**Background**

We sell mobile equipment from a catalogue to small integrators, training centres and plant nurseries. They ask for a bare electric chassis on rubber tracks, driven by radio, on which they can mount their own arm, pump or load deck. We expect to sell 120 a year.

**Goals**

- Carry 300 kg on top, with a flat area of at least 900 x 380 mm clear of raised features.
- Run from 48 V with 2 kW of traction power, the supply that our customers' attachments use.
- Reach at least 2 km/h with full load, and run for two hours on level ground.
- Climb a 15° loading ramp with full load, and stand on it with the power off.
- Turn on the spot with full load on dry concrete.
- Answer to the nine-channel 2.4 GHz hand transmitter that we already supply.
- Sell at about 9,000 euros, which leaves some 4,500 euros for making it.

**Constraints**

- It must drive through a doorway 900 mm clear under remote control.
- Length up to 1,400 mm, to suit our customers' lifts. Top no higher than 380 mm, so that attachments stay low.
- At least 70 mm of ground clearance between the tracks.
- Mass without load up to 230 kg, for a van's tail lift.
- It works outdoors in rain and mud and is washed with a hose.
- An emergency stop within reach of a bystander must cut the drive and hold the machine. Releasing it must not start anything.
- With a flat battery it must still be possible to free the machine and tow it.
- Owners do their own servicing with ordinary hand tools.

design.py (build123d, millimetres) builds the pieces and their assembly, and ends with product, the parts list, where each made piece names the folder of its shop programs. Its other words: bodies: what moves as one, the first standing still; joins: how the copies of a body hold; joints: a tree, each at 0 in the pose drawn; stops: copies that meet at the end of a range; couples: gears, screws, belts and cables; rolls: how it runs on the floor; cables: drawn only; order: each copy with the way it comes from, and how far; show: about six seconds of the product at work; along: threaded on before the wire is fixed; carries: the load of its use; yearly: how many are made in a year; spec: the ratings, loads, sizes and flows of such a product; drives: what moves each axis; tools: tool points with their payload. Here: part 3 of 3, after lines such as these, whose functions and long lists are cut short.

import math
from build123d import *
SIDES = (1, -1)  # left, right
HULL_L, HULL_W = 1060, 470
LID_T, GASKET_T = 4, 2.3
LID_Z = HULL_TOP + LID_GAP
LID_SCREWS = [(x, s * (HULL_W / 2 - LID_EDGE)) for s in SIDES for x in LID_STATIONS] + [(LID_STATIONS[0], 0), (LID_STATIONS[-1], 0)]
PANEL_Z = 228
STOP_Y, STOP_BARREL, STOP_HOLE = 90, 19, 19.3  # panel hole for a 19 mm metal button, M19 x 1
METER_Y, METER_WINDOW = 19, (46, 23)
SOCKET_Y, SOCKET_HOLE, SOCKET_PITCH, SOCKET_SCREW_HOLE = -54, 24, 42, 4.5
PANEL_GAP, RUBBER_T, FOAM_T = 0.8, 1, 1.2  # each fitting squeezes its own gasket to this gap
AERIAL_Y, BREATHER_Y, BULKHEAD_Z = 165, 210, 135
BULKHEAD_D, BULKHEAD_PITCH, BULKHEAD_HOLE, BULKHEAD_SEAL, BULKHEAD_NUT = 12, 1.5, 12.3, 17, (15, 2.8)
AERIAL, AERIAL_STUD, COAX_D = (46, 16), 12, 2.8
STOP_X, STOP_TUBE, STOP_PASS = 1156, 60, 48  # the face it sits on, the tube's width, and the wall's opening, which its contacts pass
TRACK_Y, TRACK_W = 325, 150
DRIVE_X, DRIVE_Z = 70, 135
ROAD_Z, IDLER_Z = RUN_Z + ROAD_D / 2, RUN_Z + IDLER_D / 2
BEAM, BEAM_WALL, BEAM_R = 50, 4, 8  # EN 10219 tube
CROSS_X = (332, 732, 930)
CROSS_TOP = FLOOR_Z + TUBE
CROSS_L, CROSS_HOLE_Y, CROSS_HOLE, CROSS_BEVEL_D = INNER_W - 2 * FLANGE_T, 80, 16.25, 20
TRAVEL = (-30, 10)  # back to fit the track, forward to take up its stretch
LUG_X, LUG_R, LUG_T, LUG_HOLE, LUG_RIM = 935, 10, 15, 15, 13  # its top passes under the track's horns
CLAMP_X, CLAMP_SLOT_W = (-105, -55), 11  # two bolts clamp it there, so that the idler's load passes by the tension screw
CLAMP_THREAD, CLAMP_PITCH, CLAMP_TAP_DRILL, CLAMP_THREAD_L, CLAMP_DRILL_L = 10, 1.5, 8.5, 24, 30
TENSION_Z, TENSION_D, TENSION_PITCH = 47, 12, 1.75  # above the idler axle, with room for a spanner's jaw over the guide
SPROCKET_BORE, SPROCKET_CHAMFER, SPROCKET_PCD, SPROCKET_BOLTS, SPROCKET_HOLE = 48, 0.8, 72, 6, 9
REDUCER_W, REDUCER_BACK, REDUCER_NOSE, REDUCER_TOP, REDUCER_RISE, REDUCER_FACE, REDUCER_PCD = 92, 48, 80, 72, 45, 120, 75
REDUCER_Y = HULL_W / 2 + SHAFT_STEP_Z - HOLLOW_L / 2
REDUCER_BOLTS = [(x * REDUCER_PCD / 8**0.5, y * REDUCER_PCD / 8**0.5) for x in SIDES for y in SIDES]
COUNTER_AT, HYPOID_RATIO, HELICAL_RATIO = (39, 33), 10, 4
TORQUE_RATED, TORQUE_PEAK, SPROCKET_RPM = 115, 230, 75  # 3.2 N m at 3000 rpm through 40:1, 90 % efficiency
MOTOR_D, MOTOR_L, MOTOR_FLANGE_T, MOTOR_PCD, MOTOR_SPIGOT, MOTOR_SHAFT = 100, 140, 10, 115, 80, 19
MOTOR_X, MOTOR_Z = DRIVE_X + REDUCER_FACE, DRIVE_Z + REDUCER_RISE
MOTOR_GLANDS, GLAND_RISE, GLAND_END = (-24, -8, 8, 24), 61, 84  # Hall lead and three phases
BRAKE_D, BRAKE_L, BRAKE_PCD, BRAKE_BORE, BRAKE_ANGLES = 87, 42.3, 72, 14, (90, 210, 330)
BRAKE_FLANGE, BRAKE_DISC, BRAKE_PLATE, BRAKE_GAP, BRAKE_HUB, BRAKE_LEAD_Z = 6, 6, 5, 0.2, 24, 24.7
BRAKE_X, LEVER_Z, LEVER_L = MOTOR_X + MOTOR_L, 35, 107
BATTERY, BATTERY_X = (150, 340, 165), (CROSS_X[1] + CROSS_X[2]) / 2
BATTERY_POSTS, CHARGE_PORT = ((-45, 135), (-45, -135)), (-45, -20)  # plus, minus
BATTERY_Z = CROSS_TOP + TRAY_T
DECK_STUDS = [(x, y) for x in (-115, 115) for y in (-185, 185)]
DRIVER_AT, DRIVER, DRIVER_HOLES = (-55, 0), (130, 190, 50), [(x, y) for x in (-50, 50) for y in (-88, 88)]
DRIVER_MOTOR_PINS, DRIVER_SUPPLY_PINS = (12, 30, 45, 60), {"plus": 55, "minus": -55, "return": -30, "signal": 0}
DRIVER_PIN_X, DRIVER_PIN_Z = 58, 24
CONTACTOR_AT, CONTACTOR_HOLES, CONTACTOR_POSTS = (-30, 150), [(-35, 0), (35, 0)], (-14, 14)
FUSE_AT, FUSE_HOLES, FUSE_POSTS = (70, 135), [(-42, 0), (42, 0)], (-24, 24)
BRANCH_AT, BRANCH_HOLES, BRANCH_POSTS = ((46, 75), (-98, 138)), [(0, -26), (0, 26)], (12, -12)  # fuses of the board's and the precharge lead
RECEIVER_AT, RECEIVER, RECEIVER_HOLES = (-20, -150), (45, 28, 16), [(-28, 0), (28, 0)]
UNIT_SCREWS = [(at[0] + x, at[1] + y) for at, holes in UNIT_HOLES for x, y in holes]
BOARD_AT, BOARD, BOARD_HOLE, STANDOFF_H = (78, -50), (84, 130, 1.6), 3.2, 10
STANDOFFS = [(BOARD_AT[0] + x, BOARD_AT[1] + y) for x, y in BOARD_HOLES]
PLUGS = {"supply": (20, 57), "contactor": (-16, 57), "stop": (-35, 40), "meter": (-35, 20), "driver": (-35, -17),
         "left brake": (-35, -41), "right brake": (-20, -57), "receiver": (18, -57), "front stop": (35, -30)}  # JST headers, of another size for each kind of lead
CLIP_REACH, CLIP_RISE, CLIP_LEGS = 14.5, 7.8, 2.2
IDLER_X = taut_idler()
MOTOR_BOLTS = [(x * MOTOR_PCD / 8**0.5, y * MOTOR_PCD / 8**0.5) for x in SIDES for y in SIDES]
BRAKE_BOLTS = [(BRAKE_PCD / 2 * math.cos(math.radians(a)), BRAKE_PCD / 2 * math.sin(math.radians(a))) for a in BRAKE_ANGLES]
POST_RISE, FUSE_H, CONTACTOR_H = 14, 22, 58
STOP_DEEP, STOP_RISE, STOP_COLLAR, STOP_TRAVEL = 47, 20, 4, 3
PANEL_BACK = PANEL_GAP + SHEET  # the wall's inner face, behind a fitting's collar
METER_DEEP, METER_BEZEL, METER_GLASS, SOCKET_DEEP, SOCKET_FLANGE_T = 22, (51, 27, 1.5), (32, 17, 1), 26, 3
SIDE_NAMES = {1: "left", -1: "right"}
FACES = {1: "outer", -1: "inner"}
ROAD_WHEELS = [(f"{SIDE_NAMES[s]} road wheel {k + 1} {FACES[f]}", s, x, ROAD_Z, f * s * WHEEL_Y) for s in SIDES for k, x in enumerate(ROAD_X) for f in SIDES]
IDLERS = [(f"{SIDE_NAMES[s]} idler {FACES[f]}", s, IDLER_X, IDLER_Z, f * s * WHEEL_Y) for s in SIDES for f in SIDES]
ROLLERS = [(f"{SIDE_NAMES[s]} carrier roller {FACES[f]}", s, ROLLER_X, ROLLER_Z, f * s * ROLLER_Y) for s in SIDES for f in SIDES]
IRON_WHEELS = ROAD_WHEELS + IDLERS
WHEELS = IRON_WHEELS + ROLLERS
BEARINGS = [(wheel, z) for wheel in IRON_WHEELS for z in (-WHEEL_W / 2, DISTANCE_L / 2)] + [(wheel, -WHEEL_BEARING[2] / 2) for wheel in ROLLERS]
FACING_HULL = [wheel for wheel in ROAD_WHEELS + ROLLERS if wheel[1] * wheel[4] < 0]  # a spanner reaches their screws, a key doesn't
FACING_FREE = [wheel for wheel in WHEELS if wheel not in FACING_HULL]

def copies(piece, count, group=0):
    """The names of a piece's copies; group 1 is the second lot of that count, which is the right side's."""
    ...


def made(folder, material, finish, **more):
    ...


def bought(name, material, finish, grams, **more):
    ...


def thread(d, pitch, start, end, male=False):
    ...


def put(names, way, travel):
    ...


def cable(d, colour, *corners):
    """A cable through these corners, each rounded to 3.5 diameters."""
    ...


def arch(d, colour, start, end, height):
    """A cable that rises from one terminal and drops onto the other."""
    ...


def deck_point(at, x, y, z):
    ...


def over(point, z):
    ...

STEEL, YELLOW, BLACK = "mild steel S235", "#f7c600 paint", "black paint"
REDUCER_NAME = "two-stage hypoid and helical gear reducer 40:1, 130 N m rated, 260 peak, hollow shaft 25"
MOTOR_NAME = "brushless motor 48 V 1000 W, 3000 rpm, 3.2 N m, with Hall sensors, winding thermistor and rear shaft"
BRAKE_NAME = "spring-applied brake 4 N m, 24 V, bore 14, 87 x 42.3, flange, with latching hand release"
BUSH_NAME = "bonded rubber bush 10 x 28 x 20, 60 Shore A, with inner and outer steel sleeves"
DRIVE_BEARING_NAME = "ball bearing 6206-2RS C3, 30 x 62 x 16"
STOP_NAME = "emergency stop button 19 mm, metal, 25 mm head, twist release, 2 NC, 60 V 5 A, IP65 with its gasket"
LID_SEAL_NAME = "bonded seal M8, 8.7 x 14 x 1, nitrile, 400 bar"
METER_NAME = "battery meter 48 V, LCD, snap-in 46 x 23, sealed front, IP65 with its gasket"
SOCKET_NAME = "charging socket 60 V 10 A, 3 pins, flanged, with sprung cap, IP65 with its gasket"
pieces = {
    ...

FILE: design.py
    "Bearing housing": made("bearing_housing", "structural steel S355", BLACK),
    "Drive shaft": made("drive_shaft", "steel C45", "blackened steel"),
    "Sprocket hub": made("sprocket_hub", "steel C45", BLACK),
    "Hub retainer": made("hub_retainer", "structural steel S355", BLACK),
    "Sprocket": made("sprocket", "wear steel 450 HB", BLACK),
    "Battery tray": made("battery_tray", STEEL, "zinc steel"),
    "Battery strap": made("battery_strap", STEEL, "zinc steel"),
    "Strap pad": made("strap_pad", "foam", "black foam"),
    "Electronics plate": made("electronics_plate", "aluminium 5052-H32", "aluminium"),
    "Control board": made("control_board", "FR4", "green plastic"),
    "Bearing spacer": made("bearing_spacer", "free-cutting steel 11SMnPb30", "zinc steel"),
    "Torque arm": made("torque_arm", "structural steel S355", BLACK),
    "Arm anchor": made("arm_anchor", "structural steel S355", YELLOW),
    "Track": bought("rubber track belt 150 x 72 x 36 with steel cores and cords", "rubber", "#38393c rubber", 13000),
    "Wheel bearing inner ring": {"bought": "BEARING 6204"},
    "Wheel bearing outer ring": {"bought": "BEARING 6204", "finish": "black rubber"},
    "Wheel circlip": bought("bore circlip DIN 472 47 x 1.75, groove 49.5 x 1.85", "spring steel", "blackened spring steel", 6.5, flexible=True),
    "Drive bearing inner ring": bought(DRIVE_BEARING_NAME, "bearing steel 100Cr6", "bright steel", 60),
    "Drive bearing outer ring": bought(DRIVE_BEARING_NAME, "bearing steel 100Cr6", "bright steel", 140),
    "Drive circlip": bought("bore circlip DIN 472 62 x 2, groove 65 x 2.15", "spring steel", "blackened spring steel", 12, flexible=True),
    "Shaft seal": bought("rotary shaft seal 30 x 47 x 7, type AS, nbr", "rubber", "black rubber", 15.8),
    "Lid seal ring": bought(LID_SEAL_NAME, "zinc steel", "zinc steel", 0.51),
    "Lid seal lip": bought(LID_SEAL_NAME, "rubber", "black rubber", 0.04),
    "Hub key": bought("parallel key DIN6885 A 8 x 7 x 50, steel C45", "steel C45", "bright steel", 21.2),
    "Reducer key": bought("parallel key DIN6885 A 8 x 7 x 70, steel C45", "steel C45", "bright steel", 30),
    "Reducer case": bought(REDUCER_NAME, "aluminium A380", "#9aa3ab paint", 2900, threads=[
        *[thread(8, 1.25, (x, s * REDUCER_W / 2, z), (x, s * (REDUCER_W / 2 - 14), z)) for s in SIDES for x, z in REDUCER_BOLTS],
        *[thread(6, 1, (REDUCER_FACE, y, REDUCER_RISE + z), (REDUCER_FACE - 12, y, REDUCER_RISE + z)) for y, z in MOTOR_BOLTS]]),
    "Reducer output": bought(REDUCER_NAME, "case-hardening steel 16MnCr5", "bright steel", 1000),
    "Reducer countershaft": bought(REDUCER_NAME, "case-hardening steel 16MnCr5", "bright steel", 430),
    "Reducer input": bought(REDUCER_NAME, "case-hardening steel 16MnCr5", "bright steel", 200),
    "Arm bush": bought(BUSH_NAME, "rubber", "black rubber", 5),
    "Arm bush sleeve": bought(BUSH_NAME, STEEL, "zinc steel", 19),
    "Arm bush shell": bought(BUSH_NAME, STEEL, "zinc steel", 16),
    "Motor stator": bought(MOTOR_NAME, "aluminium, iron and copper", "#24262a paint", 3900, threads=[thread(4, 0.7, (x, y, MOTOR_L), (x, y, MOTOR_L - 12)) for x, y in BRAKE_BOLTS]),
    "Motor rotor": bought(MOTOR_NAME, "steel C45", "bright steel", 1600),
    "Brake body": bought(BRAKE_NAME, STEEL, "zinc steel", 876),
    "Brake lever": bought(BRAKE_NAME, STEEL, "zinc steel", 70),
    "Brake plate": bought(BRAKE_NAME, STEEL, "nitrided grey steel", 207),
    "Brake disc": bought(BRAKE_NAME, "steel hub, aluminium disc with linings", "black linings", 80),
    "Battery": bought("lithium battery pack 48 V 30 Ah, 100 A, with protection board (BMS), thermistor and fused charge port", "ABS", "#1f4f9c plastic", 14000),
    "Motor driver": bought("dual brushless motor driver 48 V, 2 x 50 A, with current limit, Hall, thermistor and RC pulse inputs, open-drain brake output, 190 x 130 x 50", "aluminium 6063-T6", "black anodised aluminium", 1300),
    "Contactor": bought("DC contactor 150 A, coil 48 V 5 W", "PBT-GF30", "#d8d8d2 plastic", 430),
    "Main fuse": bought("bolt-down fuse 80 A 58 V in its holder", "PA6-GF30", "black plastic", 110),
    "Branch fuse": bought("blade fuse 5 A 58 V in a screw-down holder", "PA6-GF30", "black plastic", 35),
    "Receiver": bought("radio receiver 2.4 GHz, 9 channels, 5 V, with an aerial socket", "ABS", "black plastic", 15),
    "Aerial": bought("puck aerial 2.4 GHz, 46 x 16, M12 x 1.5 stud, IP67", "ABS", "black plastic", 45,
                     threads=[thread(BULKHEAD_D, BULKHEAD_PITCH, (0, 0, -AERIAL_STUD), (0, 0, 0), True)]),
    "Breather": bought("membrane breather plug M12 x 1.5, IP67", "PA6", "black plastic", 4, threads=[thread(BULKHEAD_D, BULKHEAD_PITCH, (0, 0, -10), (0, 0, 0), True)]),
    "Bulkhead seal": bought("flat sealing ring 12 x 17 x 1, EPDM", "rubber", "black rubber", 0.2),
    "Bulkhead nut": bought("hex lock nut M12x1.5, 15 across flats, 2.8 high", "brass", "nickel", 2.3, threads=[thread(BULKHEAD_D, BULKHEAD_PITCH, (0, 0, 0), (0, 0, BULKHEAD_NUT[1]))]),
    "Stop button body": bought(STOP_NAME, "brass", "chrome", 24, threads=[thread(STOP_BARREL, 1, (0, 0, -13), (0, 0, -0.5), True)]),
    "Stop button head": bought(STOP_NAME, "PA6", "red plastic", 6),
    "Stop button nut": bought(STOP_NAME, "brass", "chrome", 4, threads=[thread(STOP_BARREL, 1, (0, 0, -PANEL_BACK - 4), (0, 0, -PANEL_BACK))]),
    "Stop button contacts": bought(STOP_NAME, "PA6", "grey plastic", 28),
    "Stop button gasket": bought(STOP_NAME, "rubber", "black rubber", 0.2),
    "Meter gasket": bought(METER_NAME, "foam", "black foam", 0.1),
    "Battery meter": bought(METER_NAME, "ABS", "black plastic", 20),
    "Meter display": bought(METER_NAME, "glass", "#55584e plastic", 2),
    "Charging socket": bought(SOCKET_NAME, "PA6", "black plastic", 30),
    "Socket gasket": bought(SOCKET_NAME, "rubber", "black rubber", 0.8),
    "Cable clip": bought("cushioned cable clamp 10 mm, for M6", "zinc steel", "zinc steel", 11),
    "Standoff": bought("brass standoff M3 x 10, tapped through", "brass", "brass", 1.8, threads=[thread(3, 0.5, (0, 0, 0), (0, 0, STANDOFF_H))]),
    "Frame dowel": bought("slotted spring pin ISO 8752 8 x 16, heavy duty, 42.76 kN", "spring steel", "blackened spring steel", 3.7),
    "Axle washer": bought("large or penny washer ISO7093 M10, 30 x 2.5, zinc steel", "mild steel", "zinc steel", 12.2),
    "Axle screw": bought("low socket head screw DIN 7984 M10 x 20, class 8.8, zinc plated", "steel, class 8.8", "zinc steel", 20, threads=[thread(10, 1.5, (0, 0, -20), (0, 0, 0), True)]),
    "Plate stud": bought("weld stud M6 x 16, ISO 13918 PT, steel 4.8, copper plated", STEEL, "copper plated steel", 3, threads=[thread(6, 1, (0, 0, 2), (0, 0, 16), True)]),
    **{name: bought("hex flange bolt M10 x 25, class 8.8, zinc plated, DIN 6921", "steel, class 8.8", "zinc steel", 30.1, threads=[thread(10, 1.5, (0, 0, -25), (0, 0, -3), True)])
       for name in ("Frame screw", "Clamp bolt")},
    **{name: {"bought": size, "finish": "zinc steel"} for name, size in {
        "Lid spacer": "ISO7089 M8", "Lid screw": "ISO4762 M8x16", "Axle set screw": "ISO4026 M8x16", "Inner axle screw": "ISO4017 M10x20",
        "Arm screw": "ISO4762 M8x20", "Bush screw": "ISO4762 M10x35", "Motor screw": "ISO4762 M6x20", "Brake screw": "ISO4762 M4x50",
        "Strap washer": "ISO7089 M6", "Strap screw": "ISO4762 M6x16", "Plate washer": "ISO7089 M6", "Plate nut": "ISO7040 M6", "Clip screw": "ISO4762 M6x12",
        "Unit screw": "ISO4762 M4x10", "Standoff screw": "ISO10642 M3x10", "Board screw": "ISO4762 M3x6", "Socket screw": "ISO7045 M4x16", "Socket nut": "ISO10511 M4"}.items()},
    **{name: {"bought": size, "finish": "blackened steel"} for name, size in {
        "Hub screw": "ISO4762 M10x30", "Housing screw": "ISO4762 M8x25", "Sprocket screw": "ISO4762 M8x25", "Tension washer": "ISO7089 M10", "Lock nut": "ISO7040 M10"}.items()},
}

ABOVE, BELOW, AHEAD, BEHIND = (0, 0, 1), (0, 0, -1), (1, 0, 0), (-1, 0, 0)
bodies = {"frame": ["Hull floor-1"], "stop button": ["Stop button head-1"], "front stop button": ["Stop button head-2"]}
joints = [{"name": "stop button", "type": "slide", "on": "frame", "moves": "stop button", "at": [0, STOP_Y, PANEL_Z], "axis": [1, 0, 0], "range": [0, STOP_TRAVEL],
           "holds_by": ["Stop button head-1", "Stop button body-1"]},
          {"name": "front stop button", "type": "slide", "on": "frame", "moves": "front stop button", "at": [STOP_X, 0, PANEL_Z], "axis": [-1, 0, 0], "range": [0, STOP_TRAVEL],
           "holds_by": ["Stop button head-2", "Stop button body-2"]}]
couples, stops, drives = [], [], []
BOLT_EASED, BOLT_OUT = -180, -15 * 360  # half a turn of the clamp bolts frees the slider, fifteen take them out

# The hull is MIG welded watertight in a jig, then tapped and powder coated.
doubler_plates, tube_bosses, studs = copies("Drive doubler", 2) + copies("Frame doubler", 6), copies("Deck boss", 6), copies("Plate stud", len(DECK_STUDS))
joins = [["Hull floor-1", name, "weld"] for name in copies("Hull side", 2) + doubler_plates + copies("Cross member", 3) + studs + copies("End rail", 2) + copies("Long rail", 2)]
joins += [[a, b, "weld"] for a in copies("Long rail", 2) for b in copies("End rail", 2)]
joins += [["Hull floor-1", name, "weld"] for name in ["Stop tube-1", *copies("Towing eye", 2)]] + [["Stop tube-1", "Stop plate-1", "weld"]]
joins += [[f"Cross member-{k // 2 + 1}", name, "weld"] for k, name in enumerate(tube_bosses)]
# Every screw but the lid's and the tensioners' goes in with medium thread locker, which also seals the through threads. Frame flanges and bearing housings are
# bedded on the wall in flange sealant. Neither is listed as a join
joins += [["Lid gasket-1", name, "glue"] for name in copies("Long rail", 2) + copies("End rail", 2)]
joins += [["Battery meter-1", "Hull floor-1", "snap"]]
order = [{"put": ["Hull floor-1"]}, put(["Hull side-1"], (0, 1, 0), 20), put(["Hull side-2"], (0, -1, 0), 20),
         put(doubler_plates, ABOVE, 260), put(["Arm anchor-1"], (0, -1, 0), 30), put(["Arm anchor-2"], (0, 1, 0), 30),
         put(copies("Cross member", 3) + studs, ABOVE, 260), put(tube_bosses, ABOVE, 260),
         put(copies("Deck rib", 2), ABOVE, 60), put(copies("Long rail", 2), ABOVE, 20), put(copies("End rail", 2), ABOVE, 20),
         put(["Stop tube-1"], AHEAD, 20), put(["Stop plate-1"], AHEAD, 20), put(copies("Towing eye", 2), BELOW, 20)]

# Every wheel gets its bearings on the bench. The inner wheels go on with the track frame, the outer ones after the track.
wheel_copies = copies("Road wheel", len(ROAD_WHEELS)) + copies("Idler", len(IDLERS)) + copies("Carrier roller", len(ROLLERS))
axle_screws = dict(zip(FACING_FREE + FACING_HULL, copies("Axle screw", len(FACING_FREE)) + copies("Inner axle screw", len(FACING_HULL))))
fitting = {(side, face): [] for side in SIDES for face in FACES.values()}
for n, (copy, wheel) in enumerate(zip(wheel_copies, WHEELS), 1):
    name, side, x, z, offset = wheel
    k, out, washer = SIDES.index(side) + 1, math.copysign(1, offset), f"Axle washer-{n}"
    inner, outer = ([f"Wheel bearing {kind} ring-{b}" for b, (owner, _) in enumerate(BEARINGS, 1) if owner == wheel] for kind in ("inner", "outer"))
    carrier = f"{SIDE_NAMES[side]} slider" if wheel in IDLERS else "frame"
    bodies[name] = [copy, *outer]
    bodies.setdefault(carrier, []).extend([*inner, washer, axle_screws[wheel]])
    steps = [{"put": [copy]}, put([inner[0], outer[0]], (0, -out, 0), 40)]
    if wheel in ROLLERS:
        circlip = f"Wheel circlip-{n - len(IRON_WHEELS)}"
        bodies[name].append(circlip)
        joins.append([circlip, copy, "snap"])
        steps.append(put([circlip], (0, -out, 0), 30))
    else:
        bodies[carrier].append(f"Bearing spacer-{n}")
        steps += [put([f"Bearing spacer-{n}"], (0, out, 0), 40), put([inner[1], outer[1]], (0, out, 0), 30)]
    joints.append({"name": name, "type": "hinge", "on": carrier, "moves": name, "at": [x, side * TRACK_Y + offset, z], "axis": [0, 1, 0]})
    couples.append({"follows": name, "drive": f"{SIDE_NAMES[side]} sprocket", "between": [copy, f"Sprocket-{k}"], "belt": f"Track-{k}"})
    joins += [[bearing, copy, "press"] for bearing in outer]
    order.append({"group": name, "steps": steps})
    fitting[side, FACES[out * side]] += [put([f"@{name}"], (0, out, 0), 60), put([washer], (0, out, 0), 25), put([axle_screws[wheel]], (0, out, 0), 40)]

for g, side in enumerate(SIDES):
    k, hand, outward, inward = g + 1, SIDE_NAMES[side], (0, side, 0), (0, -side, 0)
    wall, beam, guide, shaft = f"Hull side-{k}", f"Wheel beam-{k}", f"Idler guide-{k}", f"Drive shaft-{k}"
    stubs, flanges, dowels, doublers = (copies(piece, 3, g) for piece in ("Frame stub", "Frame flange", "Frame dowel", "Frame doubler"))
    inner_rings, outer_rings, clamp_bolts = (copies(piece, 2, g) for piece in ("Drive bearing inner ring", "Drive bearing outer ring", "Clamp bolt"))
    joins += [[wall, name, "weld"] for name in [f"Drive doubler-{k}", f"Long rail-{k}", *doublers, *copies("Deck rib", 2)]]
    joins += [[a, b, "weld"] for a, b in [*zip(doublers, copies("Cross member", 3)), *zip(stubs, flanges), (f"Roller post-{k}", f"Roller axle-{k}"),
                                          (f"Drive doubler-{k}", f"Arm anchor-{k}")]]
    joins += [[beam, name, "weld"] for name in [guide, *stubs[:2], *copies("Road axle", 4, g), f"Roller post-{k}"]]
    joins += [[guide, name, "weld"] for name in [stubs[2], f"Tension lug-{k}"]]
    joins += [[a, b, "press"] for a, b in [*zip(dowels, flanges), (f"Shaft seal-{k}", f"Bearing housing-{k}"), *[(name, shaft) for name in inner_rings],
                                           (f"Arm bush shell-{k}", f"Torque arm-{k}")]]
    joins += [[f"Drive circlip-{k}", f"Bearing housing-{k}", "snap"], [f"Strap pad-{k}", f"Battery strap-{k}", "glue"]]

    bodies[f"{hand} sprocket"] = [f"{piece}-{k}" for piece in ("Drive shaft", "Sprocket", "Sprocket hub", "Hub key", "Reducer key", "Reducer output")]
    bodies[f"{hand} sprocket"] += inner_rings + copies("Sprocket screw", SPROCKET_BOLTS, g) + copies("Hub retainer", 2, g) + copies("Hub screw", 2, g)
    bodies[f"{hand} countershaft"] = [f"Reducer countershaft-{k}"]
    bodies[f"{hand} motor"] = [f"{piece}-{k}" for piece in ("Motor rotor", "Reducer input", "Brake disc")]
    bodies[f"{hand} slider"] += [f"{piece}-{k}" for piece in ("Slider", "Idler axle", "Axle set screw")]
    bodies[f"{hand} tension screw"] = [f"{piece}-{k}" for piece in ("Tension screw", "Tension washer", "Lock nut")]
    clamps = [f"{hand} {end} clamp" for end in ("rear", "front")]
    joints[:0] = [
        {"name": f"{hand} sprocket", "type": "hinge", "on": "frame", "moves": f"{hand} sprocket", "at": [DRIVE_X, side * TRACK_Y, DRIVE_Z], "axis": [0, 1, 0]},
        {"name": f"{hand} countershaft", "type": "hinge", "on": "frame", "moves": f"{hand} countershaft",
         "at": [DRIVE_X + COUNTER_AT[0], side * REDUCER_Y, DRIVE_Z + COUNTER_AT[1]], "axis": [0, 1, 0]},
        {"name": f"{hand} motor", "type": "hinge", "on": "frame", "moves": f"{hand} motor", "at": [MOTOR_X, side * REDUCER_Y, MOTOR_Z], "axis": [1, 0, 0]},
        {"name": f"{hand} tension screw", "type": "hinge", "on": "frame", "moves": f"{hand} tension screw", "at": [LUG_X, side * TRACK_Y, IDLER_Z + TENSION_Z], "axis": [1, 0, 0],
         "range": [-360 * way / TENSION_PITCH for way in TRAVEL[::-1]], "after": dict.fromkeys(clamps, BOLT_EASED)},
        {"name": f"{hand} tension", "type": "slide", "on": "frame", "moves": f"{hand} slider", "at": [IDLER_X, side * TRACK_Y, IDLER_Z], "axis": [1, 0, 0], "range": list(TRAVEL),
         "holds_by": [clamp_bolts[1], guide]}]
    for clamp, bolt, x in zip(clamps, clamp_bolts, CLAMP_X):
        bodies[clamp] = [bolt]
        joints.append({"name": clamp, "type": "screw", "on": f"{hand} slider", "moves": clamp, "at": [IDLER_X + x, side * TRACK_Y, IDLER_Z - BEAM / 2], "axis": [0, 0, 1],
                       "pitch": CLAMP_PITCH, "range": [BOLT_OUT, 0], "comes_out": True})
        stops.append({"joint": clamp, "at": 0, "between": [bolt, guide]})
    couples += [{"follows": f"{hand} countershaft", "drive": f"{hand} sprocket", "ratio": -HELICAL_RATIO, "between": [f"Reducer countershaft-{k}", f"Reducer output-{k}"], "unit": True},
                {"follows": f"{hand} motor", "drive": f"{hand} countershaft", "ratio": -HYPOID_RATIO, "between": [f"Reducer input-{k}", f"Reducer countershaft-{k}"], "unit": True},
                {"follows": f"{hand} tension", "drive": f"{hand} tension screw", "ratio": -TENSION_PITCH / 360, "between": [f"Slider-{k}", f"Tension screw-{k}"]}]
    stops += [{"joint": f"{hand} tension", "at": end, "between": [f"Idler axle-{k}", guide]} for end in TRAVEL]
    drives.append({"joint": f"{hand} sprocket", "by": [f"Motor stator-{k}", f"Motor rotor-{k}"], "rated": TORQUE_RATED, "peak": TORQUE_PEAK, "speed": 6 * SPROCKET_RPM, "brake": True})

    order += [
        {"group": f"{hand} tensioner", "steps": [{"put": [f"Tension screw-{k}"]}, put([f"Slider-{k}"], AHEAD, 140)]},
        {"group": f"{hand} track frame", "steps": [
            {"put": [beam]}, put([guide], AHEAD, 20), put(copies("Road axle", 4, g), BELOW, 30), put(stubs, inward, 20), put(flanges, inward, 20),
            put([f"Roller post-{k}", f"Tension lug-{k}"], ABOVE, 20), put([f"Roller axle-{k}"], outward, 100), put(dowels, inward, 20),
            put([f"@{hand} tensioner"], AHEAD, 190), put([f"Tension washer-{k}"], BEHIND, 25), put([f"Lock nut-{k}"], BEHIND, 25), put(clamp_bolts, BELOW, 35),
            put([f"Idler axle-{k}"], outward, 100), put([f"Axle set screw-{k}"], AHEAD, 30),
            *fitting[side, "inner"]]},
        put([f"@{hand} track frame"], outward, 40), {"put": copies("Frame screw", 6, g), "path": [[0, -side * 50, 0], [0, 0, 260]]},
        {"group": f"{hand} torque arm", "steps": [{"put": [f"Torque arm-{k}"]}, put([f"Arm bush-{k}", f"Arm bush sleeve-{k}", f"Arm bush shell-{k}"], inward, 25)]},
        {"group": f"{hand} gear motor", "steps": [
            {"put": [f"Reducer {part}-{k}" for part in ("case", "output", "countershaft", "input")]},
            put([f"Motor stator-{k}", f"Motor rotor-{k}"], AHEAD, 50), put(copies("Motor screw", 4, g), AHEAD, 160),
            put([f"Brake {part}-{k}" for part in ("body", "plate", "disc", "lever")], AHEAD, 40), put(copies("Brake screw", 3, g), AHEAD, 60),
            put([f"@{hand} torque arm"], outward, 20), put(copies("Arm screw", 4, g), outward, 30)]},
        {"group": f"{hand} shaft", "steps": [{"put": [shaft]}, put([inner_rings[0], outer_rings[0]], inward, 150), put([inner_rings[1], outer_rings[1]], outward, 100)]},
        {"group": f"{hand} final drive", "steps": [{"put": [f"Bearing housing-{k}"]}, put([f"@{hand} shaft"], inward, 150), put([f"Drive circlip-{k}"], inward, 130),
                                                   put([f"Shaft seal-{k}"], outward, 75), put([f"Hub key-{k}", f"Reducer key-{k}"], AHEAD, 20)]},
        {"group": f"{hand} drive wheel", "steps": [{"put": [f"Sprocket hub-{k}"]}, put([f"Sprocket-{k}"], outward, 50), put(copies("Sprocket screw", SPROCKET_BOLTS, g), outward, 55)]},
        {"group": f"{hand} track", "steps": [{"put": [f"Track-{k}"]}, put([f"@{hand} drive wheel"], AHEAD, 120)]},
    ]
for g, side in enumerate(SIDES):
    k, hand, outward, inward = g + 1, SIDE_NAMES[side], (0, side, 0), (0, -side, 0)
    (hub_retainer, reducer_retainer), (hub_screw, reducer_screw) = copies("Hub retainer", 2, g), copies("Hub screw", 2, g)
    order += [put([f"@{hand} final drive"], outward, 300), put(copies("Housing screw", 4, g), outward, 90),
              {"put": [f"@{hand} gear motor"], "path": [[0, -side * 115, 0], [12, 0, 0], [0, 0, 260]]},
              *[{"put": [name], "path": [[0, -side * 45, 0], [0, 0, 240]]} for name in (reducer_retainer, reducer_screw, f"Bush screw-{k}")],
              # the track goes on from the side with its sprocket in it, while the idler is drawn back and the outer wheels are off
              put([f"@{hand} track"], outward, 160), put([hub_retainer], outward, 20), put([hub_screw], outward, 30), *fitting[side, "outer"],
              {"group": f"{hand} strap", "steps": [{"put": [f"Battery strap-{k}"]}, put([f"Strap pad-{k}"], BELOW, 180)]}]
order += [
    put(["Stop button body-1", "Stop button head-1", "Stop button gasket-1"], BEHIND, 30),
    *[{"put": [name], "path": [[30, 0, 0], [0, 0, 130]]} for name in ("Stop button nut-1", "Stop button contacts-1")],
    put(["Stop button body-2", "Stop button head-2", "Stop button gasket-2"], AHEAD, 30),
    *[{"put": [name], "path": [[-125, 0, 0], [0, 0, 130]]} for name in ("Stop button nut-2", "Stop button contacts-2")],
    put(["Battery meter-1", "Meter display-1", "Meter gasket-1"], BEHIND, 30), put(["Charging socket-1", "Socket gasket-1"], BEHIND, 35),
    put(copies("Socket screw", 2), BEHIND, 20), {"put": copies("Socket nut", 2), "path": [[30, 0, 0], [0, 0, 130]]},
    put(copies("Bulkhead seal", 2), AHEAD, 20), put(["Aerial-1", "Breather-1"], AHEAD, 20), {"put": copies("Bulkhead nut", 2), "path": [[-45, 0, 0], [0, -30, 0], [0, 0, 220]]},
    {"group": "electronics", "steps": [
        {"put": ["Electronics plate-1"]}, put(["Motor driver-1", "Contactor-1", "Main fuse-1", *copies("Branch fuse", 2), "Receiver-1"], ABOVE, 20),
        put(copies("Unit screw", len(UNIT_SCREWS)), ABOVE, 80), put(copies("Standoff", len(STANDOFFS)), ABOVE, 20), put(copies("Standoff screw", len(STANDOFFS)), BELOW, 15),
        put(["Control board-1"], ABOVE, 20), put(copies("Board screw", len(STANDOFFS)), ABOVE, 30)]},
    put(["@electronics"], ABOVE, 260), put(copies("Plate washer", 4), ABOVE, 250), put(copies("Plate nut", 4), ABOVE, 250),
    put(copies("Cable clip", 2), ABOVE, 220), put(copies("Clip screw", 2), ABOVE, 220),
    put(["Battery tray-1"], ABOVE, 220), put(["Battery-1"], ABOVE, 220), put(["@left strap", "@right strap"], ABOVE, 220),
    put(copies("Strap washer", 4), ABOVE, 220), put(copies("Strap screw", 4), ABOVE, 220),
    put(["Lid gasket-1"], ABOVE, 20), put(copies("Lid spacer", len(LID_SCREWS)), ABOVE, 15), put(["Lid-1"], ABOVE, 20),
    *[put([f"Lid seal ring-{k}", f"Lid seal lip-{k}"], ABOVE, 15) for k in range(1, len(LID_SCREWS) + 1)], put(copies("Lid screw", len(LID_SCREWS)), ABOVE, 25),
]

# Supply rails
#   48 V, 80 A: battery > main fuse > contactor > motor driver, and back from the driver's minus to the battery; 10 mm2.
#   48 V, 5 A: main fuse > short 10 mm2 link > branch fuse 1 > 1 mm2 > board J1 > slow 3 A fuse F1; back from J1 to the driver's minus.
#   RUN, 48 V, 0.7 A: F1 > J2 > first contact of the rear stop button > J9 > first contact of the front one. It has no capacitor, so the contact makes no inrush and the rail drops at once.
#   24 V, 3 A: step-down converter U1, woken by RUN, for the brakes.  5 V, 0.5 A: converter U2, for the receiver and the arming controller U3.
# Loads
#   Motors, 25 A rated and 50 A peak each: driver channels 1 and 2, three 6 mm2 phases and one seven-core Hall and thermistor lead each.
#   Precharge, 0.5 A: RUN > R1 > J3.3 > 0.5 mm2 > branch fuse 2 > short 10 mm2 link > the contactor's output.
#   Contactor coil, 0.1 A: on RUN by board J3, switched by Q1 once U3 is armed.
#   Brakes, 0.83 A each: 24 V > second contacts of both stop buttons, in series by J2 and J9 > board J5 and J6, switched by Q2 when U3 is armed and the driver asks by J8.
#   Receiver: board J7, and a coaxial lead to the aerial; U3 passes its two channels on to the driver by J8.  Battery meter: on RUN by board J4.
#   Charging socket: two-core 1.5 mm2 lead to the battery's charge port.
# Either stop button breaks the coils of contactor and brakes itself. Letting it out starts nothing: the transmitter must arm U3 anew, with its sticks centred.
# Duty: laden on the flat a track takes some 22 N m, and the closed hull sheds the 185 W of loss at 20 K. The rated torque serves turns and ramps for
# ten minutes at a time (S2); the driver takes the current back when a winding reaches 110 C or its own base 70 C.
plug = {name: deck_point(BOARD_AT, x, y, STANDOFF_H + BOARD[2]) for name, (x, y) in PLUGS.items()}
supply = {name: deck_point(DRIVER_AT, DRIVER_PIN_X, y, DRIVER_PIN_Z) for name, y in DRIVER_SUPPLY_PINS.items()}
fuse_out, fuse_in = (deck_point(FUSE_AT, x, 0, FUSE_H + POST_RISE) for x in FUSE_POSTS)
(feed_in, feed_out), (charge_in, charge_out) = ([deck_point(at, 0, y, FUSE_H + POST_RISE) for y in BRANCH_POSTS] for at in BRANCH_AT)
contactor_out, contactor_in = (deck_point(CONTACTOR_AT, x, 0, CONTACTOR_H + POST_RISE) for x in CONTACTOR_POSTS)
battery_plus, battery_minus, charge_port = ((BATTERY_X + x - 11, y, BATTERY_Z + BATTERY[2] + 10) for x, y in (*BATTERY_POSTS, CHARGE_PORT))
receiver_top = deck_point(RECEIVER_AT, 0, 0, RECEIVER[2])
precharge = (plug["contactor"][0] + 4, *plug["contactor"][1:])
aerial_socket, coax_z = (receiver_top[0] - 12, *receiver_top[1:]), CROSS_TOP + COAX_D
clip_y, clip_z = CROSS_HOLE_Y + CLIP_REACH, CROSS_TOP + CLIP_RISE


def from_battery(d, colour, post, *corners):
    """Leaves the battery backward and dives under the deck rib."""
    return cable(d, colour, post, (post[0] - 45, post[1], post[2]), (post[0] - 85, post[1], 250), *corners)


def through_clip(y):
    return [(CROSS_X[0] - 130, y, PANEL_Z), (CROSS_X[0] - 45, y, clip_z), (CROSS_X[0] + 35, y, clip_z)]


cables = [
    from_battery(7, "red", battery_plus, over(fuse_in, 250), fuse_in),
    arch(7, "red", fuse_out, contactor_in, 215),
    arch(7, "red", contactor_out, supply["plus"], 225),
    from_battery(7, "black", battery_minus, over(supply["minus"], 250), supply["minus"]),
    cable(7, "red", (fuse_out[0], fuse_out[1] - 8, fuse_out[2] - 6), (feed_in[0], feed_in[1] + 6, feed_in[2] - 6)),
    arch(2.6, "red", feed_out, (plug["supply"][0] - 2, *plug["supply"][1:]), 142),
    arch(2.6, "black", (plug["supply"][0] + 2, *plug["supply"][1:]), supply["return"], 205),
    arch(4, "grey", (plug["contactor"][0] - 2, *plug["contactor"][1:]), deck_point(CONTACTOR_AT, 0, -32, 24), 172),
    cable(7, "red", (contactor_out[0] - 8, contactor_out[1], contactor_out[2] - 6), over(charge_in, contactor_out[2] - 6), charge_in),
    cable(2, "orange", precharge, over(precharge, 185), (520, 30, 160), over(charge_out, 160), charge_out),
    arch(4, "grey", plug["driver"], supply["signal"], 160),
    arch(4, "grey", plug["receiver"], (receiver_top[0] + 15, *receiver_top[1:]), 160),
    cable(5.5, "grey", (STOP_DEEP - PANEL_GAP, STOP_Y, PANEL_Z), (110, STOP_Y, PANEL_Z), *through_clip(clip_y + 2), (400, clip_y + 2, 185), (450, clip_y + 2, 185), (480, 30, 185), over(plug["stop"], 185), plug["stop"]),
    cable(3.5, "grey", (METER_DEEP - PANEL_GAP, METER_Y, PANEL_Z), (80, METER_Y, PANEL_Z), *through_clip(clip_y - 3), (400, clip_y - 3, 172), (440, clip_y - 3, 172), (470, -10, 172), over(plug["meter"], 172), plug["meter"]),
    from_battery(6.5, "black", charge_port, (620, -78, 225), (540, -78, 225), (440, -clip_y, 225), *through_clip(-clip_y)[::-1], (90, SOCKET_Y, PANEL_Z), (SOCKET_DEEP - PANEL_GAP, SOCKET_Y, PANEL_Z)),
    cable(COAX_D, "black", (HULL_L - AERIAL_STUD, AERIAL_Y, BULKHEAD_Z), (1005, AERIAL_Y, BULKHEAD_Z), (1005, -190, coax_z), (680, -190, coax_z), over(aerial_socket, coax_z), aerial_socket),
    cable(5.5, "grey", (STOP_X + PANEL_GAP - STOP_DEEP, 0, PANEL_Z), (1000, 0, PANEL_Z), (1000, -195, 180), (plug["front stop"][0], -195, 180), over(plug["front stop"], 180), plug["front stop"]),
]
for side in SIDES:
    gland_z, brake_lead, brake_plug = MOTOR_Z + GLAND_RISE, (BRAKE_X + BRAKE_LEAD_Z, side * REDUCER_Y, MOTOR_Z + BRAKE_D / 2 + 3), plug[f"{SIDE_NAMES[side]} brake"]
    for gland, pin, (d, colour) in zip(MOTOR_GLANDS, DRIVER_MOTOR_PINS, ((4.5, "grey"), (5, "yellow"), (5, "green"), (5, "blue"))):
        y, terminal = side * (REDUCER_Y + gland), deck_point(DRIVER_AT, -DRIVER_PIN_X, side * pin, DRIVER_PIN_Z)
        cables.append(cable(d, colour, (MOTOR_X + GLAND_END, y, gland_z), (MOTOR_X + GLAND_END + 25, y, gland_z), over(terminal, gland_z), terminal))
    cables.append(cable(4, "red", brake_lead, over(brake_lead, 266), (brake_lead[0], side * (REDUCER_Y - 50), 266), over(brake_plug, 266), brake_plug))

product = {
    "name": "Rubber-tracked robot chassis",
    "yearly": 120,
    "pieces": pieces,
    "bodies": bodies,
    "joins": joins,
    "joints": joints,
    "couples": couples,
    "stops": stops,
    "drives": drives,
    "rolls": {"along": [1, 0, 0], "wheels": [[ROAD_WHEELS[0][0], "Road wheel-1"]], "driven_by": ROAD_WHEELS[0][0]},
    "tools": [{"on": "Lid-1", "at": [HULL_L / 2, 0, LID_Z + LID_T], "payload_kg": 300}],
    "carries": [{"on": ["Lid-1"], "newtons": 2940}],
    "cables": cables,
    "order": order,
    "show": [{"move": {"left sprocket": 450, "right sprocket": 450}, "seconds": 2.5}, {"move": {"left sprocket": 0, "right sprocket": 0}, "seconds": 2.5},
             {"move": {"stop button": STOP_TRAVEL}, "seconds": 0.4}, {"move": {"stop button": 0}, "seconds": 0.6}],
    "spec": {"size": [1250, 800, 330], "grams": 185000, "volts": 48, "watts": 2000,
             "loads": [{"on": "Road wheel-1", "newtons": 2400, "way": [0, 0, 1]}, {"on": "Idler-1", "newtons": 2400, "way": [-1, 0, 0]},
                       *[{"joint": f"{hand} sprocket", "newton_metres": TORQUE_PEAK} for hand in SIDE_NAMES.values()]]},
}
